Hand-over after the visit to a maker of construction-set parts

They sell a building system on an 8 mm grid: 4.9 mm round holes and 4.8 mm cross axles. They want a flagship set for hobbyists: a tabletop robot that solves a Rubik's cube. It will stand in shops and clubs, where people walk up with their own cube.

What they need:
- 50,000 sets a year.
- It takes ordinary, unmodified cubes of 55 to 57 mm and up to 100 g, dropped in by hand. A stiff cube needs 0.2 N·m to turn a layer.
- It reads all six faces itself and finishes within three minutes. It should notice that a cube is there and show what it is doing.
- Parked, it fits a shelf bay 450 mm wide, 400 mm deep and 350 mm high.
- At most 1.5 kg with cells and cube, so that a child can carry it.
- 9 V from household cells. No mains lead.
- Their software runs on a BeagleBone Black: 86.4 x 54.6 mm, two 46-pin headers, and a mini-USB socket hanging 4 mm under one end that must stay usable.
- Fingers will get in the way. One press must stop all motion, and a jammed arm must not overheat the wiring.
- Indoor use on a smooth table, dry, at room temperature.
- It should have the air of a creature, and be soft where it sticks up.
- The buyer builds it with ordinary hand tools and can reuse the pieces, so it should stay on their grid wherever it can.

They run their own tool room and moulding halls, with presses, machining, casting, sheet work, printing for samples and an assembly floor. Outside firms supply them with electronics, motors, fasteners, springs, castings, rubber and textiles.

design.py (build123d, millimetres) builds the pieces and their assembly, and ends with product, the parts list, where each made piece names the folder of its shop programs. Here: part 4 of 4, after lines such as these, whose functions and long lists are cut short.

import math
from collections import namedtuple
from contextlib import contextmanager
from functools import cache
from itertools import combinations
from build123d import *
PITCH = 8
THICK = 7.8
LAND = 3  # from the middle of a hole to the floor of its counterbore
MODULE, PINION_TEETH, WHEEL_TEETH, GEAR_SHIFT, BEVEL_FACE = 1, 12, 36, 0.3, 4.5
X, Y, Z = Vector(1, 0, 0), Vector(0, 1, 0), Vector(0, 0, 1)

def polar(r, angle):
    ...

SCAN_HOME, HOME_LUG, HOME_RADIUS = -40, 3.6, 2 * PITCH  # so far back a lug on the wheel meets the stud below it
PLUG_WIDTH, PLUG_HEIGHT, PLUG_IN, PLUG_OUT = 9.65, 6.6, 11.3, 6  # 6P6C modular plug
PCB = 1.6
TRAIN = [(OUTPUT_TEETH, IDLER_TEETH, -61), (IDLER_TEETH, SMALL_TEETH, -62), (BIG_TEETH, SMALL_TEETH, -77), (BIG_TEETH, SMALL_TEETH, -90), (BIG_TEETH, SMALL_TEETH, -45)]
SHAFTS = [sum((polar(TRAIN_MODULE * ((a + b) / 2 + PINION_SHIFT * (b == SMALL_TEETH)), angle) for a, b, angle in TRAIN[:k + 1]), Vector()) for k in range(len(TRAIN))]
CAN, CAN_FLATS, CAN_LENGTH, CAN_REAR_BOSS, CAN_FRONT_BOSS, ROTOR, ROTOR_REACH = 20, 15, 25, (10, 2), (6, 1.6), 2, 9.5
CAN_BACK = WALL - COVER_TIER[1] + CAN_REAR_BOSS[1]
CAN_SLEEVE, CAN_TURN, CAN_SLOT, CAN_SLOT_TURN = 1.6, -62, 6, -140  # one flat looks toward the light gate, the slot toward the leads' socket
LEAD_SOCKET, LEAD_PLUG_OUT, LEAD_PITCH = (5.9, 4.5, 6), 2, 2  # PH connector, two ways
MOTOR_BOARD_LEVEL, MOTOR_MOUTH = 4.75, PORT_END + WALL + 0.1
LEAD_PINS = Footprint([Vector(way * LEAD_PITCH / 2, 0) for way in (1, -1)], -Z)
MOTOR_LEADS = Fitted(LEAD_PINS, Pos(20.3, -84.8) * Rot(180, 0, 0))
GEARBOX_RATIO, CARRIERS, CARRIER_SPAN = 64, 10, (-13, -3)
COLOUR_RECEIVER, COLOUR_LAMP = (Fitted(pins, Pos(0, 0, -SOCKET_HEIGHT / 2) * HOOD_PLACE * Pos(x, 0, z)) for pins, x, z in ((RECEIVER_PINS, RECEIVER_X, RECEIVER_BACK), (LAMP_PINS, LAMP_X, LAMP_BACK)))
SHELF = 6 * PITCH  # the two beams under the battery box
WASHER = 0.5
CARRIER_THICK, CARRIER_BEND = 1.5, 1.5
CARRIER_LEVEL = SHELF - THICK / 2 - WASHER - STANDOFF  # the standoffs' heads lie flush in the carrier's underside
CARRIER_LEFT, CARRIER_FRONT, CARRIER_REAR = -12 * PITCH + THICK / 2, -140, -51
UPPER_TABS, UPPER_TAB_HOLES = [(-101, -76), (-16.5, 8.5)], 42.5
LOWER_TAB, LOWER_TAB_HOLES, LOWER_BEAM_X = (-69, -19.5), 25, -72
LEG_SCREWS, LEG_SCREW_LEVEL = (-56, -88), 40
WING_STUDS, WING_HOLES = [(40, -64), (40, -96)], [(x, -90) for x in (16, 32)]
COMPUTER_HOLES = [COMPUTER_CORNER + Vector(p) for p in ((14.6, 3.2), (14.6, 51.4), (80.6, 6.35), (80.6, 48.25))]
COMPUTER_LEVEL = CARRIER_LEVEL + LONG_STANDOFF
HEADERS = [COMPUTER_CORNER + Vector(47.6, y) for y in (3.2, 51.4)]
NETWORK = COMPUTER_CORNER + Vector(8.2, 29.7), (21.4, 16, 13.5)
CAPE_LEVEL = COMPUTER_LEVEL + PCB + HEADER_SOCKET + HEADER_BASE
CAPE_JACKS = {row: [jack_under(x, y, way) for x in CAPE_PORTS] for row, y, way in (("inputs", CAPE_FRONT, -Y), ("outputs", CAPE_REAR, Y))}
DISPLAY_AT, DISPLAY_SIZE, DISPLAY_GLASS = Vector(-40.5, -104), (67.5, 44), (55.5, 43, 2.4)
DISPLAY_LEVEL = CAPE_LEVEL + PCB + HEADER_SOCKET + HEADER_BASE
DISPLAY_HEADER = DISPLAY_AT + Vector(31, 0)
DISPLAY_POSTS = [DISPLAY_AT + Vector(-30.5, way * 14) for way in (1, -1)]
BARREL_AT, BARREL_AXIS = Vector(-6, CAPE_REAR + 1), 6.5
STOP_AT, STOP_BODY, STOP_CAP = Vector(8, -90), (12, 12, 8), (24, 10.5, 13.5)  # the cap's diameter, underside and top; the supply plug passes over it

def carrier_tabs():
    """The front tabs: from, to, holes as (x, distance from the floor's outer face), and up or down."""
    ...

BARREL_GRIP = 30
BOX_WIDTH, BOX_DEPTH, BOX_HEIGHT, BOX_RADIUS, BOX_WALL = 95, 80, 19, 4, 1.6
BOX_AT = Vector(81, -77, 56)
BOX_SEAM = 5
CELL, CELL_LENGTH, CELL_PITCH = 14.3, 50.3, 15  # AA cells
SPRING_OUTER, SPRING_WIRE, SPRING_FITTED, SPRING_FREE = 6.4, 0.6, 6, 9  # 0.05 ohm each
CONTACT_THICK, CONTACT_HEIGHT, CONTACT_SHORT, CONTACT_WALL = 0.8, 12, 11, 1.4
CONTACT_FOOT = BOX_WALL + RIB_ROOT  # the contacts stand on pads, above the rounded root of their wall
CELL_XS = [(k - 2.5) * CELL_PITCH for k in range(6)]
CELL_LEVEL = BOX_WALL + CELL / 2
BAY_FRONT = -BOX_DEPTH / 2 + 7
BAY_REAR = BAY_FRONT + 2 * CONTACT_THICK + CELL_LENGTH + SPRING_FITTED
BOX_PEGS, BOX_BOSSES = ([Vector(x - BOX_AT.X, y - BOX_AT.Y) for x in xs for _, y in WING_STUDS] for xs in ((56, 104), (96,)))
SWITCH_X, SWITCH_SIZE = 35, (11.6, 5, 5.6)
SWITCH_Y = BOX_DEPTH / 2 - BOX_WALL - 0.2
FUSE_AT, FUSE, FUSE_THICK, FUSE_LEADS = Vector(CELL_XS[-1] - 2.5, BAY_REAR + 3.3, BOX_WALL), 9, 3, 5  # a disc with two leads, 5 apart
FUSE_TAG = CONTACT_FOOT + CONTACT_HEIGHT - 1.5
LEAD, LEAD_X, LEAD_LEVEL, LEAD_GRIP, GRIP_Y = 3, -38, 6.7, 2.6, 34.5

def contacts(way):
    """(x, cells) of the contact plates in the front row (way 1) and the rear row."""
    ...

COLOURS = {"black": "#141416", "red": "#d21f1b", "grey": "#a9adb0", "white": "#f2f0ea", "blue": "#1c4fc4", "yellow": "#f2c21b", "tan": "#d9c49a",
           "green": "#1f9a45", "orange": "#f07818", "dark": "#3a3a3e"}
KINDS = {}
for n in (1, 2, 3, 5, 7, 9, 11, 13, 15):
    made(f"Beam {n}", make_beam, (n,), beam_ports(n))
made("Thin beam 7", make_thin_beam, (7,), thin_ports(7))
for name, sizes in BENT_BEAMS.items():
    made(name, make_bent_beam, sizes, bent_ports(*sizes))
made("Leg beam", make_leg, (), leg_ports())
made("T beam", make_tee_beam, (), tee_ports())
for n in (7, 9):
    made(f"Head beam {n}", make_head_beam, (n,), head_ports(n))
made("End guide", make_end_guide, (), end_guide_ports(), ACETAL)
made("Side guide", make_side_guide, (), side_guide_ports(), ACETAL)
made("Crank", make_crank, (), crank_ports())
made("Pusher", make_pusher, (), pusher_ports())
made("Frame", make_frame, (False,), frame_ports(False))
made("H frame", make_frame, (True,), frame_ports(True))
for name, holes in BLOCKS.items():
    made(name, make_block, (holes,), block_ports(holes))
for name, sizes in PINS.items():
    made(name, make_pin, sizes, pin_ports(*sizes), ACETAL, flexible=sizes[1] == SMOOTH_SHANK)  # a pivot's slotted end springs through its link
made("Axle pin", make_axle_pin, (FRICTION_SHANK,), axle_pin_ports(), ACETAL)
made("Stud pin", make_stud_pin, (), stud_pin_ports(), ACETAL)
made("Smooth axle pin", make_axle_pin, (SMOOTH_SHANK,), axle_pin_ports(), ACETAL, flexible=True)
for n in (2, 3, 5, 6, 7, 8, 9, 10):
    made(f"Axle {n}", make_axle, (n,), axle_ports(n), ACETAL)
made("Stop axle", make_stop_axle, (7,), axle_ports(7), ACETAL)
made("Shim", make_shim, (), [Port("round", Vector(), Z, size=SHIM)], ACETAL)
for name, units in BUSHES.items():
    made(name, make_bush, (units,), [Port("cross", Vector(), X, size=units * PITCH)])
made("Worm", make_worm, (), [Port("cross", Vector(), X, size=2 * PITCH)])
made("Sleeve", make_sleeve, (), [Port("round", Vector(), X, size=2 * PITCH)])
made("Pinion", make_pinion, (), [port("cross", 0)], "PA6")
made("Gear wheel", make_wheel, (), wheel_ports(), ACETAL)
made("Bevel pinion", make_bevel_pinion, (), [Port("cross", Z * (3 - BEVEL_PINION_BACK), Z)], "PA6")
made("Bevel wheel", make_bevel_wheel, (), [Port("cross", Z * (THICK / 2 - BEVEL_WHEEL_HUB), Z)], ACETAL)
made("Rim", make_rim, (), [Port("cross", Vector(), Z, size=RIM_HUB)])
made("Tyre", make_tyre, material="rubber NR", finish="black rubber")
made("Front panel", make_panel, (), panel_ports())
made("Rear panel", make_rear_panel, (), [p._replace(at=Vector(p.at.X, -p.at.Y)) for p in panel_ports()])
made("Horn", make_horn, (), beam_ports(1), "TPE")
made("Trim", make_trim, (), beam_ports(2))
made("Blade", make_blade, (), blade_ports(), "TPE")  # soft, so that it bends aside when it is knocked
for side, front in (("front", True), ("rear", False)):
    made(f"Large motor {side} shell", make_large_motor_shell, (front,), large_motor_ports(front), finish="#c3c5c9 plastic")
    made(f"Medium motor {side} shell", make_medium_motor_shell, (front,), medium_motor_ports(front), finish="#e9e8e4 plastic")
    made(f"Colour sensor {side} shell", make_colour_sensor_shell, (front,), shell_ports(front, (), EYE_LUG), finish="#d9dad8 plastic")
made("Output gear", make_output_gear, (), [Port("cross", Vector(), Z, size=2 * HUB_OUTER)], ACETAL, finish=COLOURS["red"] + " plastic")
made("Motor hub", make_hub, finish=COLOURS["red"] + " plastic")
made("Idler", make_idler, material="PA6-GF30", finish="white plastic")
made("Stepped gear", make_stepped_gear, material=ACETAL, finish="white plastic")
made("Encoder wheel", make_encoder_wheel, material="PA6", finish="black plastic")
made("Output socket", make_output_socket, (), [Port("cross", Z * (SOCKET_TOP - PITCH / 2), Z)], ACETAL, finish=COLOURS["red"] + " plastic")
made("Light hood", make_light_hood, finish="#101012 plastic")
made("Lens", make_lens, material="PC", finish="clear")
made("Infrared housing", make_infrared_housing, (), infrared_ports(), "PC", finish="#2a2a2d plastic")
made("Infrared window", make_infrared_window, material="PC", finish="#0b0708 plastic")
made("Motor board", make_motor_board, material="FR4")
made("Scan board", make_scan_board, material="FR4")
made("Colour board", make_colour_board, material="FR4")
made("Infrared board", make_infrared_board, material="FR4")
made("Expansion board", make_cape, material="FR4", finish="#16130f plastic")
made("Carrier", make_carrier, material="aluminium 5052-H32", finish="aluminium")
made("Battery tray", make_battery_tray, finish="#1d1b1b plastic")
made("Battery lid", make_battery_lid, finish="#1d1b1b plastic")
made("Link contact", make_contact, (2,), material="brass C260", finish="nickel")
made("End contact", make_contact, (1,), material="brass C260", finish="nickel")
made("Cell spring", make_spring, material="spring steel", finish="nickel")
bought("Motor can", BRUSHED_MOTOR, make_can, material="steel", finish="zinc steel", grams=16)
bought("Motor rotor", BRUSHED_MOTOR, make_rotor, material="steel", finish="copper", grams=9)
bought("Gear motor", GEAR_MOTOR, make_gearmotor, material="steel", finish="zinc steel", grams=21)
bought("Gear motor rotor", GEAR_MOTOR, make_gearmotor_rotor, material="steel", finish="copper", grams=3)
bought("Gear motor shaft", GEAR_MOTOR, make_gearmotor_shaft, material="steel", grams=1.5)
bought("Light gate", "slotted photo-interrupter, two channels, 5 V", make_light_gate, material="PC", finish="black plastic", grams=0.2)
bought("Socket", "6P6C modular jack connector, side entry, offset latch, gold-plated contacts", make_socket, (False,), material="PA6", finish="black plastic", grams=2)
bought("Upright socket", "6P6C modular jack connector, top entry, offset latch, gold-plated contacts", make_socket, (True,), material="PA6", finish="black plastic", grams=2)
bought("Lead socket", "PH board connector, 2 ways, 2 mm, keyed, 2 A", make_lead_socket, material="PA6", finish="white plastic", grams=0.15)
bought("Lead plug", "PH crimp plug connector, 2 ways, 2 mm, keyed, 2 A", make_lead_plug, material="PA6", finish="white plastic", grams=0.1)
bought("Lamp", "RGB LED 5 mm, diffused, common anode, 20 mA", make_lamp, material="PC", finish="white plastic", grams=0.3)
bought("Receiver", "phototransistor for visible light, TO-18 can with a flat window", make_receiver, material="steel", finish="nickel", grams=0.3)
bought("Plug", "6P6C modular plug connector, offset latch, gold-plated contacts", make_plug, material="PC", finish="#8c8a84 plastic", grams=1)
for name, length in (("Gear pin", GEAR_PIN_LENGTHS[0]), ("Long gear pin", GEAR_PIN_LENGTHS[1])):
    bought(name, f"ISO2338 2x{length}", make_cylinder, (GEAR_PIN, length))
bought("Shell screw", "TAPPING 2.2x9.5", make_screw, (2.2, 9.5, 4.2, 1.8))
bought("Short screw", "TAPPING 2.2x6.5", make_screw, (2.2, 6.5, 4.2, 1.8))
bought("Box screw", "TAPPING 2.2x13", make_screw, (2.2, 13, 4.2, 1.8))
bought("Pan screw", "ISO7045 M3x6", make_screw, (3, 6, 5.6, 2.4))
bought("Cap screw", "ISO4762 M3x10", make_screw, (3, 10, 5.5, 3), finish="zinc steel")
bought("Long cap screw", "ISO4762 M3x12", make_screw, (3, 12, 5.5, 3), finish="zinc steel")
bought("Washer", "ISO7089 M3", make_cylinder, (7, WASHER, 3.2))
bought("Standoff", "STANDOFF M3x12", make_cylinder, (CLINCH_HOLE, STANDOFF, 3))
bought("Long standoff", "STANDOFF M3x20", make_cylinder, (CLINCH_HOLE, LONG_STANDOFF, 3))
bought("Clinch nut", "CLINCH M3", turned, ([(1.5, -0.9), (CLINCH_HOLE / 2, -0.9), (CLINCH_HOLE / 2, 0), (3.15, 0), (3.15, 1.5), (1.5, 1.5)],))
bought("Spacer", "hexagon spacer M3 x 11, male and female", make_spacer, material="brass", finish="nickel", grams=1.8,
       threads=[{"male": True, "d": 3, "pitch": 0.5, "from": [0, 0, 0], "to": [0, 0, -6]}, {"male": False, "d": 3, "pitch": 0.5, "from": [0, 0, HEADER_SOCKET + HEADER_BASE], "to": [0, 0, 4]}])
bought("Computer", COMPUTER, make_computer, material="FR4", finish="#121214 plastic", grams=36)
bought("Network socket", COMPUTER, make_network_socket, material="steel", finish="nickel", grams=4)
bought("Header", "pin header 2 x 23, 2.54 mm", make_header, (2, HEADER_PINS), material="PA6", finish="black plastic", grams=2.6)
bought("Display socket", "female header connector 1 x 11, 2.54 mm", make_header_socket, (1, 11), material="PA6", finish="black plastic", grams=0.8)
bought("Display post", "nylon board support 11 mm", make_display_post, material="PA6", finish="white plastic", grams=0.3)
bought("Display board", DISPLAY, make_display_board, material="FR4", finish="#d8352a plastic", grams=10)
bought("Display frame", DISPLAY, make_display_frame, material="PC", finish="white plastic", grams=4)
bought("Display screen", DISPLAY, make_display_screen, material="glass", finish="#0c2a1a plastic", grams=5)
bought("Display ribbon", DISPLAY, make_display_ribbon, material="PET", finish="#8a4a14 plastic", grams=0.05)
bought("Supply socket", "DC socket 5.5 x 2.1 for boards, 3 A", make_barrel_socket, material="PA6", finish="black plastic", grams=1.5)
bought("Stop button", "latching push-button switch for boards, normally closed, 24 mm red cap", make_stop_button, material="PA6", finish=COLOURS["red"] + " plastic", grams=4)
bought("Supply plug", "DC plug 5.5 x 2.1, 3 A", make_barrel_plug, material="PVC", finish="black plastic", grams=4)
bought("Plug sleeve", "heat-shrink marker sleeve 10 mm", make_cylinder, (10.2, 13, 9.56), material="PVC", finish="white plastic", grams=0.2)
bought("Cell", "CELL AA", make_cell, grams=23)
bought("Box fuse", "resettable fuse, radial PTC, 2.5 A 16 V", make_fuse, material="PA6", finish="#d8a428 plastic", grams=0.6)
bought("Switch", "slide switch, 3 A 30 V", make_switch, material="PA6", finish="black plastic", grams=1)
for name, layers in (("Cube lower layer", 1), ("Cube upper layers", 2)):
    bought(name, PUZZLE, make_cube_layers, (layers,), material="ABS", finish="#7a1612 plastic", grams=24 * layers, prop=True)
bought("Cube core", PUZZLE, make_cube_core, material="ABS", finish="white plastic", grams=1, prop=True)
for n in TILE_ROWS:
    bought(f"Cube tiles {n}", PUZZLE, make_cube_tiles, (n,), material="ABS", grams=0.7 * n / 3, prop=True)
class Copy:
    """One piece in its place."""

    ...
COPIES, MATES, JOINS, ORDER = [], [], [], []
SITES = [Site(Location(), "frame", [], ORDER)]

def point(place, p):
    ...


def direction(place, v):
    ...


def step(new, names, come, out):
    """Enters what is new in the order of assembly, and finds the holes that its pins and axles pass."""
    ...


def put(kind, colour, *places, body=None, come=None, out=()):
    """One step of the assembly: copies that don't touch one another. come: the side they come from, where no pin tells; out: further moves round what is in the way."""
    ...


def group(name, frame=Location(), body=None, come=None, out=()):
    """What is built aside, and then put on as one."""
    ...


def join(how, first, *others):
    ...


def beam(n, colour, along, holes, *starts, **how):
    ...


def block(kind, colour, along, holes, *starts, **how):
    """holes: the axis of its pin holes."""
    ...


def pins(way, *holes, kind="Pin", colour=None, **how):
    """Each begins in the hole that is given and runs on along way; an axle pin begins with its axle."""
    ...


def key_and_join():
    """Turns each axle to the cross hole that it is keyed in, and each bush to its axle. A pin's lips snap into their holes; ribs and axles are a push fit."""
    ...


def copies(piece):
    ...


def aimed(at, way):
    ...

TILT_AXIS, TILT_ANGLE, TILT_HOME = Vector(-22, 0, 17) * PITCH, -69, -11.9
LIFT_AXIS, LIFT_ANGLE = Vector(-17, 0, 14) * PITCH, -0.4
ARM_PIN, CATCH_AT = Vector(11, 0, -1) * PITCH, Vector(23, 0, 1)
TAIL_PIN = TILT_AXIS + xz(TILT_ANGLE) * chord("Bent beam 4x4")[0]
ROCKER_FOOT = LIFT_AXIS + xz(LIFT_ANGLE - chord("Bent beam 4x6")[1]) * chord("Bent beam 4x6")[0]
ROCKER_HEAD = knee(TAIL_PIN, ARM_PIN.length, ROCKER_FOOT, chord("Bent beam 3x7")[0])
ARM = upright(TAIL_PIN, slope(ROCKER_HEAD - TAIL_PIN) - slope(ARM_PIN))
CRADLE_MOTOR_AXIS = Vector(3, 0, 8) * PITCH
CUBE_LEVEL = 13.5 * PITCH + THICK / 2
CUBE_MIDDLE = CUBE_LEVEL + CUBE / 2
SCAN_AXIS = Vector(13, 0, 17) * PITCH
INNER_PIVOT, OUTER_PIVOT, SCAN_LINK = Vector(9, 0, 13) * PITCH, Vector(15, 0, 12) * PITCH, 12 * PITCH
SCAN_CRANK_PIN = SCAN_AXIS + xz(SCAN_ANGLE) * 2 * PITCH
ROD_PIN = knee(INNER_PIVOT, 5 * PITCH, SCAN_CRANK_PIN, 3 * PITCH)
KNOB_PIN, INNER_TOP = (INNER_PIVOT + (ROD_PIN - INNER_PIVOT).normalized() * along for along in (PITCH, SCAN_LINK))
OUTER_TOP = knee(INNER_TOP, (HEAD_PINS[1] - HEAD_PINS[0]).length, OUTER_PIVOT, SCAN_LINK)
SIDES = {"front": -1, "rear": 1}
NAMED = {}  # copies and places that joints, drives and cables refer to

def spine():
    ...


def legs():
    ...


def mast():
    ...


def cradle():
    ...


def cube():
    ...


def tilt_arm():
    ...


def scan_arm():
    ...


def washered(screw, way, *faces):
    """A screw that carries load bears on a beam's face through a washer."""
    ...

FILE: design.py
def board_stack():
    top, head = CARRIER_LEVEL + CARRIER_THICK, THICK / 2 + LAND
    with group("board stack", come=-Y):
        carrier = put("Carrier", None, Pos(0, 0, CARRIER_LEVEL))
        join("press", carrier, *put("Clinch nut", None, *(aimed((CARRIER_LEFT + CARRIER_THICK, y, LEG_SCREW_LEVEL), X) for y in LEG_SCREWS), come=X))
        for x0, x1, holes, way in carrier_tabs():
            z = UPPER_TAB_HOLES if way > 0 else LOWER_TAB_HOLES
            join("press", carrier, *put("Clinch nut", None, *(aimed((x, CARRIER_FRONT + CARRIER_THICK, z), Y) for x, _ in holes), come=Y))
            beam(3 if way > 0 else 7, "black", X, Y, Vector(holes[0][0] if way > 0 else LOWER_BEAM_X, CARRIER_FRONT - THICK / 2, z) / PITCH, come=-Y)
            put("Cap screw", None, *(aimed((x, CARRIER_FRONT - head, z), -Y) for x, _ in holes), come=-Y)
        join("press", carrier, *put("Standoff", None, *(Pos(*p, CARRIER_LEVEL) for p in WING_STUDS), come=-Z))
        join("press", carrier, *put("Long standoff", None, *(Pos(p + Z * CARRIER_LEVEL) for p in COMPUTER_HOLES), come=-Z))
        with group("computer", Pos(0, 0, COMPUTER_LEVEL), come=Z):
            new = [Copy("Computer", None, SITES[-1].frame, "frame"), Copy("Network socket", None, SITES[-1].frame * Pos(NETWORK[0] + Z * PCB), "frame")]
            step(new, [c.name for c in new], None, ())
        join("solder", *new)
        on_top = Z * (COMPUTER_LEVEL + PCB)
        put("Pan screw", None, *(Pos(p + on_top) for p in COMPUTER_HOLES[:2]), come=Z)
        put("Spacer", None, *(Pos(p + on_top) for p in COMPUTER_HOLES[2:]), come=Z)
        with group("expansion board", Pos(0, 0, CAPE_LEVEL), come=Z):
            cape = put("Expansion board", None, Location())
            headers = put("Header", None, *(Pos(p) for p in HEADERS), come=-Z)
            for row, jacks in CAPE_JACKS.items():
                NAMED[row] = put("Socket", None, *(jack.place for jack in jacks), come=-Z)
            NAMED["supply"] = put("Supply socket", None, Pos(BARREL_AT + Z * PCB), come=Z)
            stop = put("Stop button", None, Pos(STOP_AT + Z * PCB), come=Z)
            strip = put("Display socket", None, Pos(DISPLAY_HEADER + Z * PCB) * Rot(0, 0, 90), come=Z)
            posts = put("Display post", None, *(Pos(p + Z * PCB) for p in DISPLAY_POSTS), come=Z)
            join("solder", cape, *headers, *NAMED["inputs"], *NAMED["outputs"], NAMED["supply"], strip, stop)
            join("snap", cape, *posts)
        join("press", new[0], *headers)  # spring contacts grip the pins
        put("Pan screw", None, *(Pos(p + Z * (CAPE_LEVEL + PCB)) for p in COMPUTER_HOLES[2:]), come=Z)
        with group("display", Pos(DISPLAY_AT + Z * DISPLAY_LEVEL), come=Z):
            new = [Copy("Display " + kind, None, SITES[-1].frame * Pos(0, 0, z), "frame") for kind, z in (("board", 0), ("frame", PCB), ("screen", PCB), ("ribbon", PCB))]
            step(new, [c.name for c in new], None, ())
        join("press", new[0], strip)  # spring contacts grip the pins
        join("snap", new[0], *posts)
    washered("Long cap screw", -X, *(Vector(CARRIER_LEFT - THICK, y, LEG_SCREW_LEVEL) for y in LEG_SCREWS))


def battery_box():
    pins(-X, (8, -11, 5), kind="Axle pin")
    block("Short", "grey", Y, Z, (8, -12, 5))
    pins(Z, (8, -12, 5))
    put("Washer", None, *(Pos(*p, SHELF - THICK / 2 - WASHER) for p in WING_STUDS), come=Z)
    beam(11, "black", X, Z, (3, -8, 6), (3, -12, 6), come=Z)
    washered("Long cap screw", Z, *(Vector(*p, SHELF + THICK / 2) for p in WING_STUDS))
    with group("battery box", Pos(BOX_AT), come=Z, out=[-Y * 100]):
        tray = put("Battery tray", None, Location())
        plates = {}
        for y, way in ((BAY_FRONT, 1), (BAY_REAR, -1)):
            for x, cells in contacts(way):
                with group(f"contact {len(plates) + 1}", come=Z):
                    plates[x, way] = plate = put("Link contact" if cells > 1 else "End contact", None, Plane((x, y, CONTACT_FOOT + CONTACT_HEIGHT / 2), x_dir=X, z_dir=Y * way).location)
                    join("press", tray, plate)
                    for cell_x in (c for c in CELL_XS[way > 0::2] if abs(c - x) < CELL_PITCH * 0.6):
                        join("solder", plate, put("Cell spring", None, aimed((cell_x, y + way * CONTACT_THICK, CELL_LEVEL), Y * way), come=Y * way))
                    if (x, way) == (CELL_XS[-1], -1):
                        join("solder", plate, put("Box fuse", None, Pos(FUSE_AT), come=Y))
        join("glue", tray, put("Switch", None, Pos(SWITCH_X, SWITCH_Y, BOX_WALL), come=Z))
        reach = CONTACT_THICK + SPRING_FITTED
        # the first cell turns its minus end to the rear row, and the last its plus end
        put("Cell", None, *(aimed((x, BAY_FRONT + reach if k % 2 else BAY_REAR - reach, CELL_LEVEL), Y if k % 2 else -Y) for k, x in enumerate(CELL_XS)), come=Z)
        join("snap", tray, put("Battery lid", None, Pos(0, 0, BOX_SEAM), come=Z))
    washered("Box screw", -Z, *(Vector(BOX_AT.X + p.X, BOX_AT.Y + p.Y, SHELF - THICK / 2) for p in BOX_BOSSES))


def plugs():
    for socket in (*NAMED["inputs"][:2], *NAMED["outputs"][:3], *(NAMED[unit]["socket"] for unit in ("tilt", "cradle", "scan", "infrared", "colour"))):
        way = direction(socket.place, X)
        out = [way * 8, Z * 32, -Y * 140] if socket in NAMED["outputs"] else [way * 4]  # the motor ports are reached over the display
        join("snap", socket, put("Plug", None, socket.place, body=socket.body, come=way, out=out))
    mouth = aimed(BARREL_AT + Z * (CAPE_LEVEL + PCB + BARREL_AXIS), Y)
    with group("supply plug", mouth, come=Y, out=[Y * 2, Z * 13, -Y * 140]):
        plug = put("Supply plug", None, Location())
        join("press", plug, put("Plug sleeve", None, Pos(0, 0, 10), come=Z))  # it is shrunk on
    join("press", NAMED["supply"], plug)  # a spring contact grips the barrel


def build():
    spine()
    legs()
    cradle()
    tilt_arm()
    mast()
    scan_arm()
    board_stack()
    battery_box()
    plugs()
    cube()
    key_and_join()


# ---------------------------------------------------------------- joints, drives and cables
def hinge(name, on, at, axis=Y, moves=None, **more):
    return {"name": name, "type": "hinge", "on": on, "moves": moves or name, "at": at, "axis": axis, **more}


def motor_train(name, first):
    """The hinges and couples of a large motor's gears, from its hub, which is the joint first, back to the rotor."""
    unit = NAMED[name]
    axis, names = direction(unit["frame"], Z), [first, *(c.body for c in unit["gears"][1:])]
    joints = [hinge(joint, "frame", point(unit["frame"], shaft), axis) for joint, shaft in zip(names[1:], SHAFTS)]
    couples = [{"follows": names[k + 1], "drive": names[k], "ratio": -teeth / mate_teeth, "between": [unit["gears"][k + 1].name, unit["gears"][k].name]} for k, (teeth, mate_teeth, _) in enumerate(TRAIN)]
    return joints, couples


STRAND, WIRE = 2.2, 1
# The flat cables: port, what it reaches, and the way there.
ROUTES = [
    ("outputs", 0, "tilt", [(-70, -44, 55), (-77, -30, 34), (-91, -14, 22), (-113, -3, 16), (-133, 0, 14), (-144, 1, 22)]),
    ("outputs", 1, "cradle", [(-54, -44, 55), (-50, -28, 33), (-40, 0, 26), (-22, 50, 23), (-9, 95, 23), (-7, 119, 37), (-7, 118, 57)]),
    ("outputs", 2, "scan", [(-38, -44, 55), (-28, -30, 34), (0, -16, 24), (56, -3, 17), (91, 0, 19), (104, 0, 32)]),
    ("inputs", 0, "infrared", [(-70, -174, 55), (-74, -190, 35), (-74, -178, 19), (-66, -148, 13), (-50, -80, 12), (-20, 10, 12), (8, 95, 18), (15, 119, 45), (10, 116, 95), (2, 108, 145), (0, 98, 166)]),
    ("inputs", 1, "colour", [(-52, -174, 55), (-44, -189, 37), (-30, -176, 23), (-18, -146, 17), (2, -100, 19), (22, -52, 26), (35, -27, 44), (44, 0, 61), (48, 27, 71), (60, 46, 102), (88, 53, 138),
                             (114, 46, 176), (122, 33, 202), (112, 15, 225), (93, 3, 229)]),
]
ARCH = ["rear inner link"] * 2 + ["scan head"] * 4


def tangents(points, first, last):
    return [first, *(((b - a).normalized() + (c - b).normalized()).normalized() for a, b, c in zip(points, points[1:], points[2:])), last]


def wire(d, finish, points, first, last, frame=Location(), body="frame"):
    points = [Vector(p) for p in points]
    return {"d": d, "finish": finish, "through": [[body, point(frame, p), direction(frame, way)] for p, way in zip(points, tangents(points, first, last))]}


def flat_cable(start, end, route):
    points = [point(start.place, X * (PLUG_OUT - 1)), *(Vector(p) for p in route), point(end.place, X * (PLUG_OUT - 1))]
    ways, sides = tangents(points, direction(start.place, X), -direction(end.place, X)), [direction(start.place, Y)]
    for way in ways[1:]:
        sides.append((sides[-1] - way * sides[-1].dot(way)).normalized())
    goal = direction(end.place, Y)
    twist = (math.degrees(math.atan2(sides[-1].cross(goal).dot(ways[-1]), sides[-1].dot(goal))) + 90) % 180 - 90
    sides = [side.rotate(Axis((0, 0, 0), way), twist * k / (len(points) - 1)) for k, (side, way) in enumerate(zip(sides, ways))]
    riders = [] if end.body == "frame" else ARCH
    holders = ["frame"] * (len(points) - len(riders)) + riders
    return [{"d": STRAND, "finish": "black rubber", "through": [[body, p + side * k * (STRAND - 0.3), way] for body, p, side, way in zip(holders, points, sides, ways)]} for k in (-1, 0, 1)]


def motor_leads():
    """In each large motor two leads run from the can's end cap through the sleeve's slit, and in a slack loop up to their plug."""
    wires, height = [], LEAD_SOCKET[2] + LEAD_PLUG_OUT
    for name in ("tilt", "cradle"):
        for tag, way, finish in zip(LEAD_PINS.tags, (1, -1), ("red plastic", "black plastic")):
            out, plug = polar(1, CAN_SLOT_TURN + 6 * way), point(Pos(0, 0, MOTOR_BOARD_LEVEL) * MOTOR_LEADS.place, tag + Z * (height - 0.2))
            terminal = SHAFTS[-1] + out * (CAN / 2 - 0.2) + Z * (CAN_BACK + 2.5)
            wires.append(wire(WIRE, finish, [terminal, terminal + out * 3.5 + Z * 0.5, plug - Z * 6, plug], out, Z, NAMED[name]["frame"]))
    return wires


def battery_leads():
    """A two-core lead enters the box; its minus core goes to the first cell, its plus core through the switch to the fuse on the last cell's contact."""
    box, plug = Pos(BOX_AT), BARREL_AT + Vector(0, BARREL_GRIP - 1, CAPE_LEVEL + PCB + BARREL_AXIS)
    entry, lane = Vector(LEAD_X, GRIP_Y - 2, LEAD_LEVEL), BAY_REAR + 3.2
    pole, fuse = Vector(SWITCH_X, SWITCH_Y - SWITCH_SIZE[1] + 0.2, BOX_WALL + 4.5), Vector(FUSE_AT.X - FUSE_LEADS / 2, FUSE_AT.Y, FUSE_TAG)
    return [wire(LEAD, "black rubber", [plug, (3, -17, 70), (22, -19, 67), (37, -23, 64), point(box, entry + Y * 11), point(box, entry)], Y, -Y),
            wire(WIRE, "black plastic", [entry, (CELL_XS[0], lane, 10), (CELL_XS[0], BAY_REAR, FUSE_TAG)], -Y, -Y, box),
            wire(WIRE, "red plastic", [entry, (LEAD_X + 5, lane + 1, 7), (LEAD_X + 16, lane + 1, 7), (SWITCH_X - 18, lane + 2, 6.5), (SWITCH_X - 8, lane + 3, 6.2), pole - X * 3], -Y, Y, box),
            wire(WIRE, "red plastic", [pole + X * 3, pole + Vector(2, -1.6, 3.5), fuse + Vector(1.5, 2.8, 0), fuse], -Y, -Y, box)]


def cables():
    return [*(strand for ports, k, unit, route in ROUTES for strand in flat_cable(NAMED[ports][k], NAMED[unit]["socket"], route)), *battery_leads(), *motor_leads()]


# A step of the arm: tilt and lift, how far the cube lies toward the arm, its rise and its roll, and the seconds.
# The head comes down on the cube and holds its upper layers.
HOLD = [(64, 0, 0, 0, 0, 0.35), (80, 3.3, 0, 0, 0, 0.1), (92, 4.8, 0, 0, 0, 0.08), (106, 5.6, 0, 0, 0, 0.1)]
# The catch tips the cube about its lower edge, and on over the rim roller until it leans there.
PULL = [(122, 6.4, 0, 0, 0, 0.12), (131, 8.6, 2.1, 1.8, 3.6, 0.06), (141, 12.1, 5.7, 4.6, 10.5, 0.06), (151, 15.3, 9.5, 7.1, 17.7, 0.06), (161, 18.7, 12.5, 9.4, 26.5, 0.06),
        (171, 21.7, 15.3, 10.8, 35, 0.06), (179, 23.4, 17.3, 11.3, 43, 0.06), (186, 24.5, 17.9, 11.1, 53, 0.06), (191, 25.1, 14.9, 9.6, 63, 0.06), (196, 26.4, 12.2, 8.8, 66, 0.1)]
# The head slides back over the leaning cube.
BACK = [(tilt, lift, *PULL[-1][2:5], seconds) for tilt, lift, seconds in ((180, 21.3, 0.12), (171, 19.9, 0.05), (161, 16.7, 0.05), (150, 13.3, 0.05), (130, 8.6, 0.1), (116, 6.3, 0.07))]
# The pusher shoves it off the roller, and it drops into the pocket as the head leaves.
PUSH = [(104, 6.2, 6.4, 8.3, 68, 0.06), (94, 5.8, 2.2, 7.4, 71, 0.05), (84, 4.9, -0.5, 6.8, 73, 0.05), (76, 3.5, -1.7, 6.1, 75, 0.05), (69, 1.8, -1.7, 5.5, 77, 0.05),
        (63, 0, -0.6, 2.4, 85, 0.05), (60, 0, 0, 0, 90, 0.03), (0, 0, 0, 0, 90, 0.4)]
SCAN_CENTRE, SCAN_RING = 193, 161  # the sensor stands over the centre tile, and 22 mm beside it


def arm_step(tilt, lift, shift, rise, roll, seconds):
    """The cradle stands half a turn round, so the cube's joints count the other way."""
    swing = math.degrees(math.asin(shift / CUBE_MIDDLE))
    slide = rise + CUBE_MIDDLE - polar(CUBE_MIDDLE, swing).X
    return {"move": {"tilt": tilt, "lift": lift, "cube.slide": slide, "cube.turn": -swing, "cube roll": swing - roll}, "seconds": seconds, "steady": True}


def show():
    """It reads the centre tile and the ring of tiles round it, turns the lowest layer by half a turn, and rolls the cube onto its next face."""
    return [{"move": {"scan": SCAN_CENTRE, "lift": 0}, "seconds": 0.7}, {"move": {"scan": SCAN_RING}, "seconds": 0.25}, {"move": {"cradle": 360}, "seconds": 1.7}, {"move": {"scan": 0}, "seconds": 0.6},
            *(arm_step(*key) for key in HOLD),
            {"move": {"cradle": 540, "cube top": -180}, "seconds": 0.9},
            *(arm_step(*key) for key in (*PULL, *BACK, *PUSH))]


def pieces():
    return {c.piece: {**KINDS[c.kind].entry, **({"finish": COLOURS[c.colour] + " plastic"} if c.colour else {})} for c in COPIES}


def bodies():
    return {body: [c.name for c in COPIES if c.body == body] for body in dict.fromkeys(c.body for c in COPIES)}


if __name__ == "__main__":
    build()
    assembly = Compound(children=[
        *copies("Beam 1 black"),  # Beam 1 black
        *copies("Beam 1 red"),  # Beam 1 red
        *copies("Beam 2 red"),  # Beam 2 red
        *copies("Beam 3 black"),  # Beam 3 black
        *copies("Beam 3 red"),  # Beam 3 red
        *copies("Beam 3 grey"),  # Beam 3 grey
        *copies("Beam 5 black"),  # Beam 5 black
        *copies("Beam 5 red"),  # Beam 5 red
        *copies("Beam 7 black"),  # Beam 7 black
        *copies("Beam 7 red"),  # Beam 7 red
        *copies("Beam 9 black"),  # Beam 9 black
        *copies("Beam 9 grey"),  # Beam 9 grey
        *copies("Beam 11 red"),  # Beam 11 red
        *copies("Beam 11 black"),  # Beam 11 black
        *copies("Beam 13 black"),  # Beam 13 black
        *copies("Beam 15 black"),  # Beam 15 black
        *copies("Thin beam 7 black"),  # Thin beam 7 black
        *copies("Bent beam 3x7 black"),  # Bent beam 3x7 black
        *copies("Bent beam 4x6 black"),  # Bent beam 4x6 black
        *copies("Bent beam 4x4 black"),  # Bent beam 4x4 black
        *copies("L beam black"),  # L beam black
        *copies("Leg beam black"),  # Leg beam black
        *copies("T beam black"),  # T beam black
        *copies("Head beam 7 black"),  # Head beam 7 black
        *copies("Head beam 9 black"),  # Head beam 9 black
        *copies("End guide black"),  # End guide black
        *copies("Side guide black"),  # Side guide black
        *copies("Crank black"),  # Crank black
        *copies("Crank red"),  # Crank red
        *copies("Pusher black"),  # Pusher black
        *copies("Frame black"),  # Frame black
        *copies("Frame grey"),  # Frame grey
        *copies("H frame grey"),  # H frame grey
        *copies("Short block grey"),  # Short block grey
        *copies("Short block black"),  # Short block black
        *copies("Short block red"),  # Short block red
        *copies("Long block red"),  # Long block red
        *copies("Long block grey"),  # Long block grey
        *copies("Double block black"),  # Double block black
        *copies("Double block red"),  # Double block red
        *copies("Double block grey"),  # Double block grey
        *copies("Pivot block grey"),  # Pivot block grey
        *copies("Pin black"),  # Pin black
        *copies("Pin blue"),  # Pin blue
        *copies("Pin tan"),  # Pin tan
        *copies("Long pin blue"),  # Long pin blue
        *copies("Long pin red"),  # Long pin red
        *copies("Smooth pin grey"),  # Smooth pin grey
        *copies("Smooth pin blue"),  # Smooth pin blue
        *copies("Long smooth pin grey"),  # Long smooth pin grey
        *copies("Axle pin blue"),  # Axle pin blue
        *copies("Stud pin grey"),  # Stud pin grey
        *copies("Smooth axle pin tan"),  # Smooth axle pin tan
        *copies("Smooth axle pin blue"),  # Smooth axle pin blue
        *copies("Axle 2 black"),  # Axle 2 black
        *copies("Axle 3 grey"),  # Axle 3 grey
        *copies("Axle 5 grey"),  # Axle 5 grey
        *copies("Axle 6 black"),  # Axle 6 black
        *copies("Axle 7 grey"),  # Axle 7 grey
        *copies("Axle 8 black"),  # Axle 8 black
        *copies("Axle 9 grey"),  # Axle 9 grey
        *copies("Axle 10 black"),  # Axle 10 black
        *copies("Stop axle grey"),  # Stop axle grey
        *copies("Shim black"),  # Shim black
        *copies("Half bush yellow"),  # Half bush yellow
        *copies("Half bush black"),  # Half bush black
        *copies("Half bush red"),  # Half bush red
        *copies("Bush red"),  # Bush red
        *copies("Bush grey"),  # Bush grey
        *copies("Bush yellow"),  # Bush yellow
        *copies("Bush black"),  # Bush black
        *copies("Axle connector red"),  # Axle connector red
        *copies("Axle connector grey"),  # Axle connector grey
        *copies("Worm grey"),  # Worm grey
        *copies("Sleeve black"),  # Sleeve black
        *copies("Sleeve grey"),  # Sleeve grey
        *copies("Pinion black"),  # Pinion black
        *copies("Gear wheel black"),  # Gear wheel black
        *copies("Bevel pinion black"),  # Bevel pinion black
        *copies("Bevel wheel black"),  # Bevel wheel black
        *copies("Rim black"),  # Rim black
        *copies("Tyre"),  # Tyre
        *copies("Front panel white"),  # Front panel white
        *copies("Rear panel white"),  # Rear panel white
        *copies("Horn white"),  # Horn white
        *copies("Horn red"),  # Horn red
        *copies("Trim white"),  # Trim white
        *copies("Blade grey"),  # Blade grey
        *copies("Large motor front shell"),  # Large motor front shell
        *copies("Medium motor front shell"),  # Medium motor front shell
        *copies("Colour sensor front shell"),  # Colour sensor front shell
        *copies("Large motor rear shell"),  # Large motor rear shell
        *copies("Medium motor rear shell"),  # Medium motor rear shell
        *copies("Colour sensor rear shell"),  # Colour sensor rear shell
        *copies("Output gear"),  # Output gear
        *copies("Motor hub"),  # Motor hub
        *copies("Idler"),  # Idler
        *copies("Stepped gear"),  # Stepped gear
        *copies("Encoder wheel"),  # Encoder wheel
        *copies("Output socket"),  # Output socket
        *copies("Light hood"),  # Light hood
        *copies("Lens"),  # Lens
        *copies("Infrared housing"),  # Infrared housing
        *copies("Infrared window"),  # Infrared window
        *copies("Motor board"),  # Motor board
        *copies("Scan board"),  # Scan board
        *copies("Colour board"),  # Colour board
        *copies("Infrared board"),  # Infrared board
        *copies("Expansion board"),  # Expansion board
        *copies("Carrier"),  # Carrier
        *copies("Battery tray"),  # Battery tray
        *copies("Battery lid"),  # Battery lid
        *copies("Link contact"),  # Link contact
        *copies("End contact"),  # End contact
        *copies("Cell spring"),  # Cell spring
        *copies("Motor can"),  # Motor can
        *copies("Motor rotor"),  # Motor rotor
        *copies("Gear motor"),  # Gear motor
        *copies("Gear motor rotor"),  # Gear motor rotor
        *copies("Gear motor shaft"),  # Gear motor shaft
        *copies("Light gate"),  # Light gate
        *copies("Socket"),  # Socket
        *copies("Upright socket"),  # Upright socket
        *copies("Lead socket"),  # Lead socket
        *copies("Lead plug"),  # Lead plug
        *copies("Lamp"),  # Lamp
        *copies("Receiver"),  # Receiver
        *copies("Plug"),  # Plug
        *copies("Gear pin"),  # Gear pin
        *copies("Long gear pin"),  # Long gear pin
        *copies("Shell screw"),  # Shell screw
        *copies("Short screw"),  # Short screw
        *copies("Box screw"),  # Box screw
        *copies("Pan screw"),  # Pan screw
        *copies("Cap screw"),  # Cap screw
        *copies("Long cap screw"),  # Long cap screw
        *copies("Washer"),  # Washer
        *copies("Standoff"),  # Standoff
        *copies("Long standoff"),  # Long standoff
        *copies("Clinch nut"),  # Clinch nut
        *copies("Spacer"),  # Spacer
        *copies("Computer"),  # Computer
        *copies("Network socket"),  # Network socket
        *copies("Header"),  # Header
        *copies("Display socket"),  # Display socket
        *copies("Display post"),  # Display post
        *copies("Display board"),  # Display board
        *copies("Display frame"),  # Display frame
        *copies("Display screen"),  # Display screen
        *copies("Display ribbon"),  # Display ribbon
        *copies("Supply socket"),  # Supply socket
        *copies("Stop button"),  # Stop button
        *copies("Supply plug"),  # Supply plug
        *copies("Plug sleeve"),  # Plug sleeve
        *copies("Cell"),  # Cell
        *copies("Switch"),  # Switch
        *copies("Box fuse"),  # Box fuse
        *copies("Cube lower layer"),  # Cube lower layer
        *copies("Cube upper layers"),  # Cube upper layers
        *copies("Cube core"),  # Cube core
        *copies("Cube tiles 3 yellow"),  # Cube tiles 3 yellow
        *copies("Cube tiles 3 blue"),  # Cube tiles 3 blue
        *copies("Cube tiles 3 white"),  # Cube tiles 3 white
        *copies("Cube tiles 3 green"),  # Cube tiles 3 green
        *copies("Cube tiles 6 yellow"),  # Cube tiles 6 yellow
        *copies("Cube tiles 6 blue"),  # Cube tiles 6 blue
        *copies("Cube tiles 6 white"),  # Cube tiles 6 white
        *copies("Cube tiles 6 green"),  # Cube tiles 6 green
        *copies("Cube tiles 9 red"),  # Cube tiles 9 red
        *copies("Cube tiles 9 orange"),  # Cube tiles 9 orange
    ])

    tilt_joints, tilt_couples = motor_train("tilt", "tilt")
    cradle_joints, cradle_couples = motor_train("cradle", "cradle pinion")
    gearing = WHEEL_TEETH / PINION_TEETH
    product = {
        "name": "Rubik's cube solving robot",
        "yearly": 50000,
        "pieces": pieces(),
        "bodies": bodies(),
        "joins": JOINS,
        "joints": [
            hinge("tilt", "frame", TILT_AXIS, -Y, "tilt crank", range=[TILT_HOME, 200]),
            hinge("tilt arm", "tilt crank", TAIL_PIN, -Y),
            # the arm's head rides up on the cube and raises this link, which falls back on its rest;
            # it has its whole range only once the crank has left home, and no stop at the top
            hinge("lift", "frame", LIFT_AXIS, -Y, range=[0, 29], holds_by="load"),
            hinge("catch", "tilt arm", point(ARM, CATCH_AT * PITCH)),
            hinge("rocker", "lift", ROCKER_FOOT, -Y),
            hinge("cradle", "frame", Z * CUBE_LEVEL, Z),
            hinge("cradle pinion", "frame", CRADLE_MOTOR_AXIS, Z),
            # the cube lies loose: a hand puts it in, the arm rolls it, and only its weight keeps it in the pocket;
            {"name": "cube", "type": "turn-slide", "on": "cradle", "moves": "cube core", "at": Vector(), "axis": Z, "about": -Y, "comes_out": True,
             "range": {"slide": [0, 20], "turn": [-8, 8]}, "after": {"cube.slide": 20}, "lifts_off": True, "holds_by": "hand"},
            hinge("cube roll", "cube core", Z * CUBE_MIDDLE, -Y, "cube", after={"cube.slide": 20}, holds_by="load"),
            hinge("cube top", "cube", Z * CUBE_LEVEL, Z, holds_by="load"),
            hinge("scan", "frame", SCAN_AXIS, Y, "scan crank", range=[SCAN_HOME, 250]),
            hinge("scan pinion", "frame", SCAN_AXIS, Z),
            hinge("scan rotor", "frame", SCAN_AXIS, Z),
            *(hinge(f"{side} rod", "scan crank", SCAN_CRANK_PIN + Y * s * 4.5 * PITCH) for side, s in SIDES.items()),
            *(hinge(f"{side} {link} link", "frame", pivot + Y * s * 2.5 * PITCH) for side, s in SIDES.items() for link, pivot in (("inner", INNER_PIVOT), ("outer", OUTER_PIVOT))),
            hinge("scan head", "front inner link", INNER_TOP - Y * 2.5 * PITCH),
            *tilt_joints,
            *cradle_joints,
        ],
        "stops": [
            {"joint": "tilt", "at": TILT_HOME, "between": [NAMED["home", -1].name, NAMED["panel", -1].name]},
            {"joint": "scan", "at": SCAN_HOME, "between": [NAMED["bevel wheel"].name, NAMED["stud"].name]},
            {"joint": "lift", "at": 0, "between": [NAMED["lift", -1].name, NAMED["rest", -1].name]},
            {"joint": "cube.slide", "at": 0, "between": [NAMED["underside"].name, NAMED["floor"].name]},
        ],
        "loops": [
            {"between": ["tilt arm", "rocker"], "at": ROCKER_HEAD - Y * 4 * PITCH, "axis": Y},
            *({"between": [f"{side} rod", f"{side} inner link"], "at": ROD_PIN + Y * s * 5 * PITCH, "axis": Y} for side, s in SIDES.items()),
            *({"between": ["scan head", f"{side} outer link"], "at": OUTER_TOP + Y * s * 3 * PITCH, "axis": Y} for side, s in SIDES.items()),
            {"between": ["scan head", "rear inner link"], "at": INNER_TOP + Y * 3 * PITCH, "axis": Y},
        ],
        "couples": [
            {"follows": "cradle pinion", "drive": "cradle", "ratio": -gearing, "between": [NAMED["pinion"].name, NAMED["wheel"].name]},
            {"follows": "scan pinion", "drive": "scan", "ratio": gearing, "between": [NAMED["scan"]["pinion"].name, NAMED["bevel wheel"].name]},
            {"follows": "scan rotor", "drive": "scan pinion", "ratio": GEARBOX_RATIO, "between": NAMED["scan"]["gearbox"], "unit": True},
            *tilt_couples,
            *cradle_couples,
        ],
        # Rated is the running torque and peak the stall torque at 9 V, after the gears' losses; fresh alkaline cells sag, and give four fifths of that peak.
        # Both arms find zero against their stops; the cradle is jogged square with the board's keys.
        "drives": [
            {"joint": "tilt", "by": NAMED["tilt"]["drive"], "rated": 0.2, "peak": 0.4, "speed": 990},
            {"joint": "cradle", "by": NAMED["cradle"]["drive"], "rated": 0.55, "peak": 1.1, "speed": 330},
            {"joint": "scan", "by": NAMED["scan"]["drive"], "rated": 0.22, "peak": 0.33, "speed": 490},
        ],
        "tools": [{"on": NAMED["wheel"].name, "at": Z * CUBE_MIDDLE, "payload_kg": 0.1}],
        # Rails: 9 V from six AA cells, 1.3 ohm with springs and fuses; 1.6 A at most, since the motors work in turn. It passes a 2.5 A resettable fuse on the last cell's contact,
        #   the box's switch, the supply lead, the board's own fuse and a polarity guard.
        #   5 V, 1 A from a full-duty step-down converter, for computer, display, encoders and sensors; 3.3 V, 20 mA from the computer, for its inputs.
        # Tilt motor and its encoder: first DRV8833, bridge B (limited to 1.25 A), port A, flat cable 1.
        # Cradle motor and its encoder: first DRV8833, bridge A (1.25 A), port B, flat cable 2.
        # Scan motor and its encoder: second DRV8833, bridge B (0.6 A), port C, flat cable 3. Port D is spare.
        # Every flat cable runs pin for pin: contacts 1 and 2 carry the motor, 3 ground, 4 the 5 V, 5 and 6 the encoder or the sensor's serial pair.
        # The stop button latches and opens the sleep line of both DRV8833, which a resistor then pulls low; the box's switch cuts everything. Two keys jog the cradle, and one starts.
        # Infrared sensor: input 1, flat cable 4. Colour sensor: input 2, flat cable 5. Inputs 3 and 4 are spare.
        "cables": cables(),
        "order": ORDER,
        "show": show(),
        "spec": {"grams": 1150, "size": [385, None, 305], "volts": 9},
    }
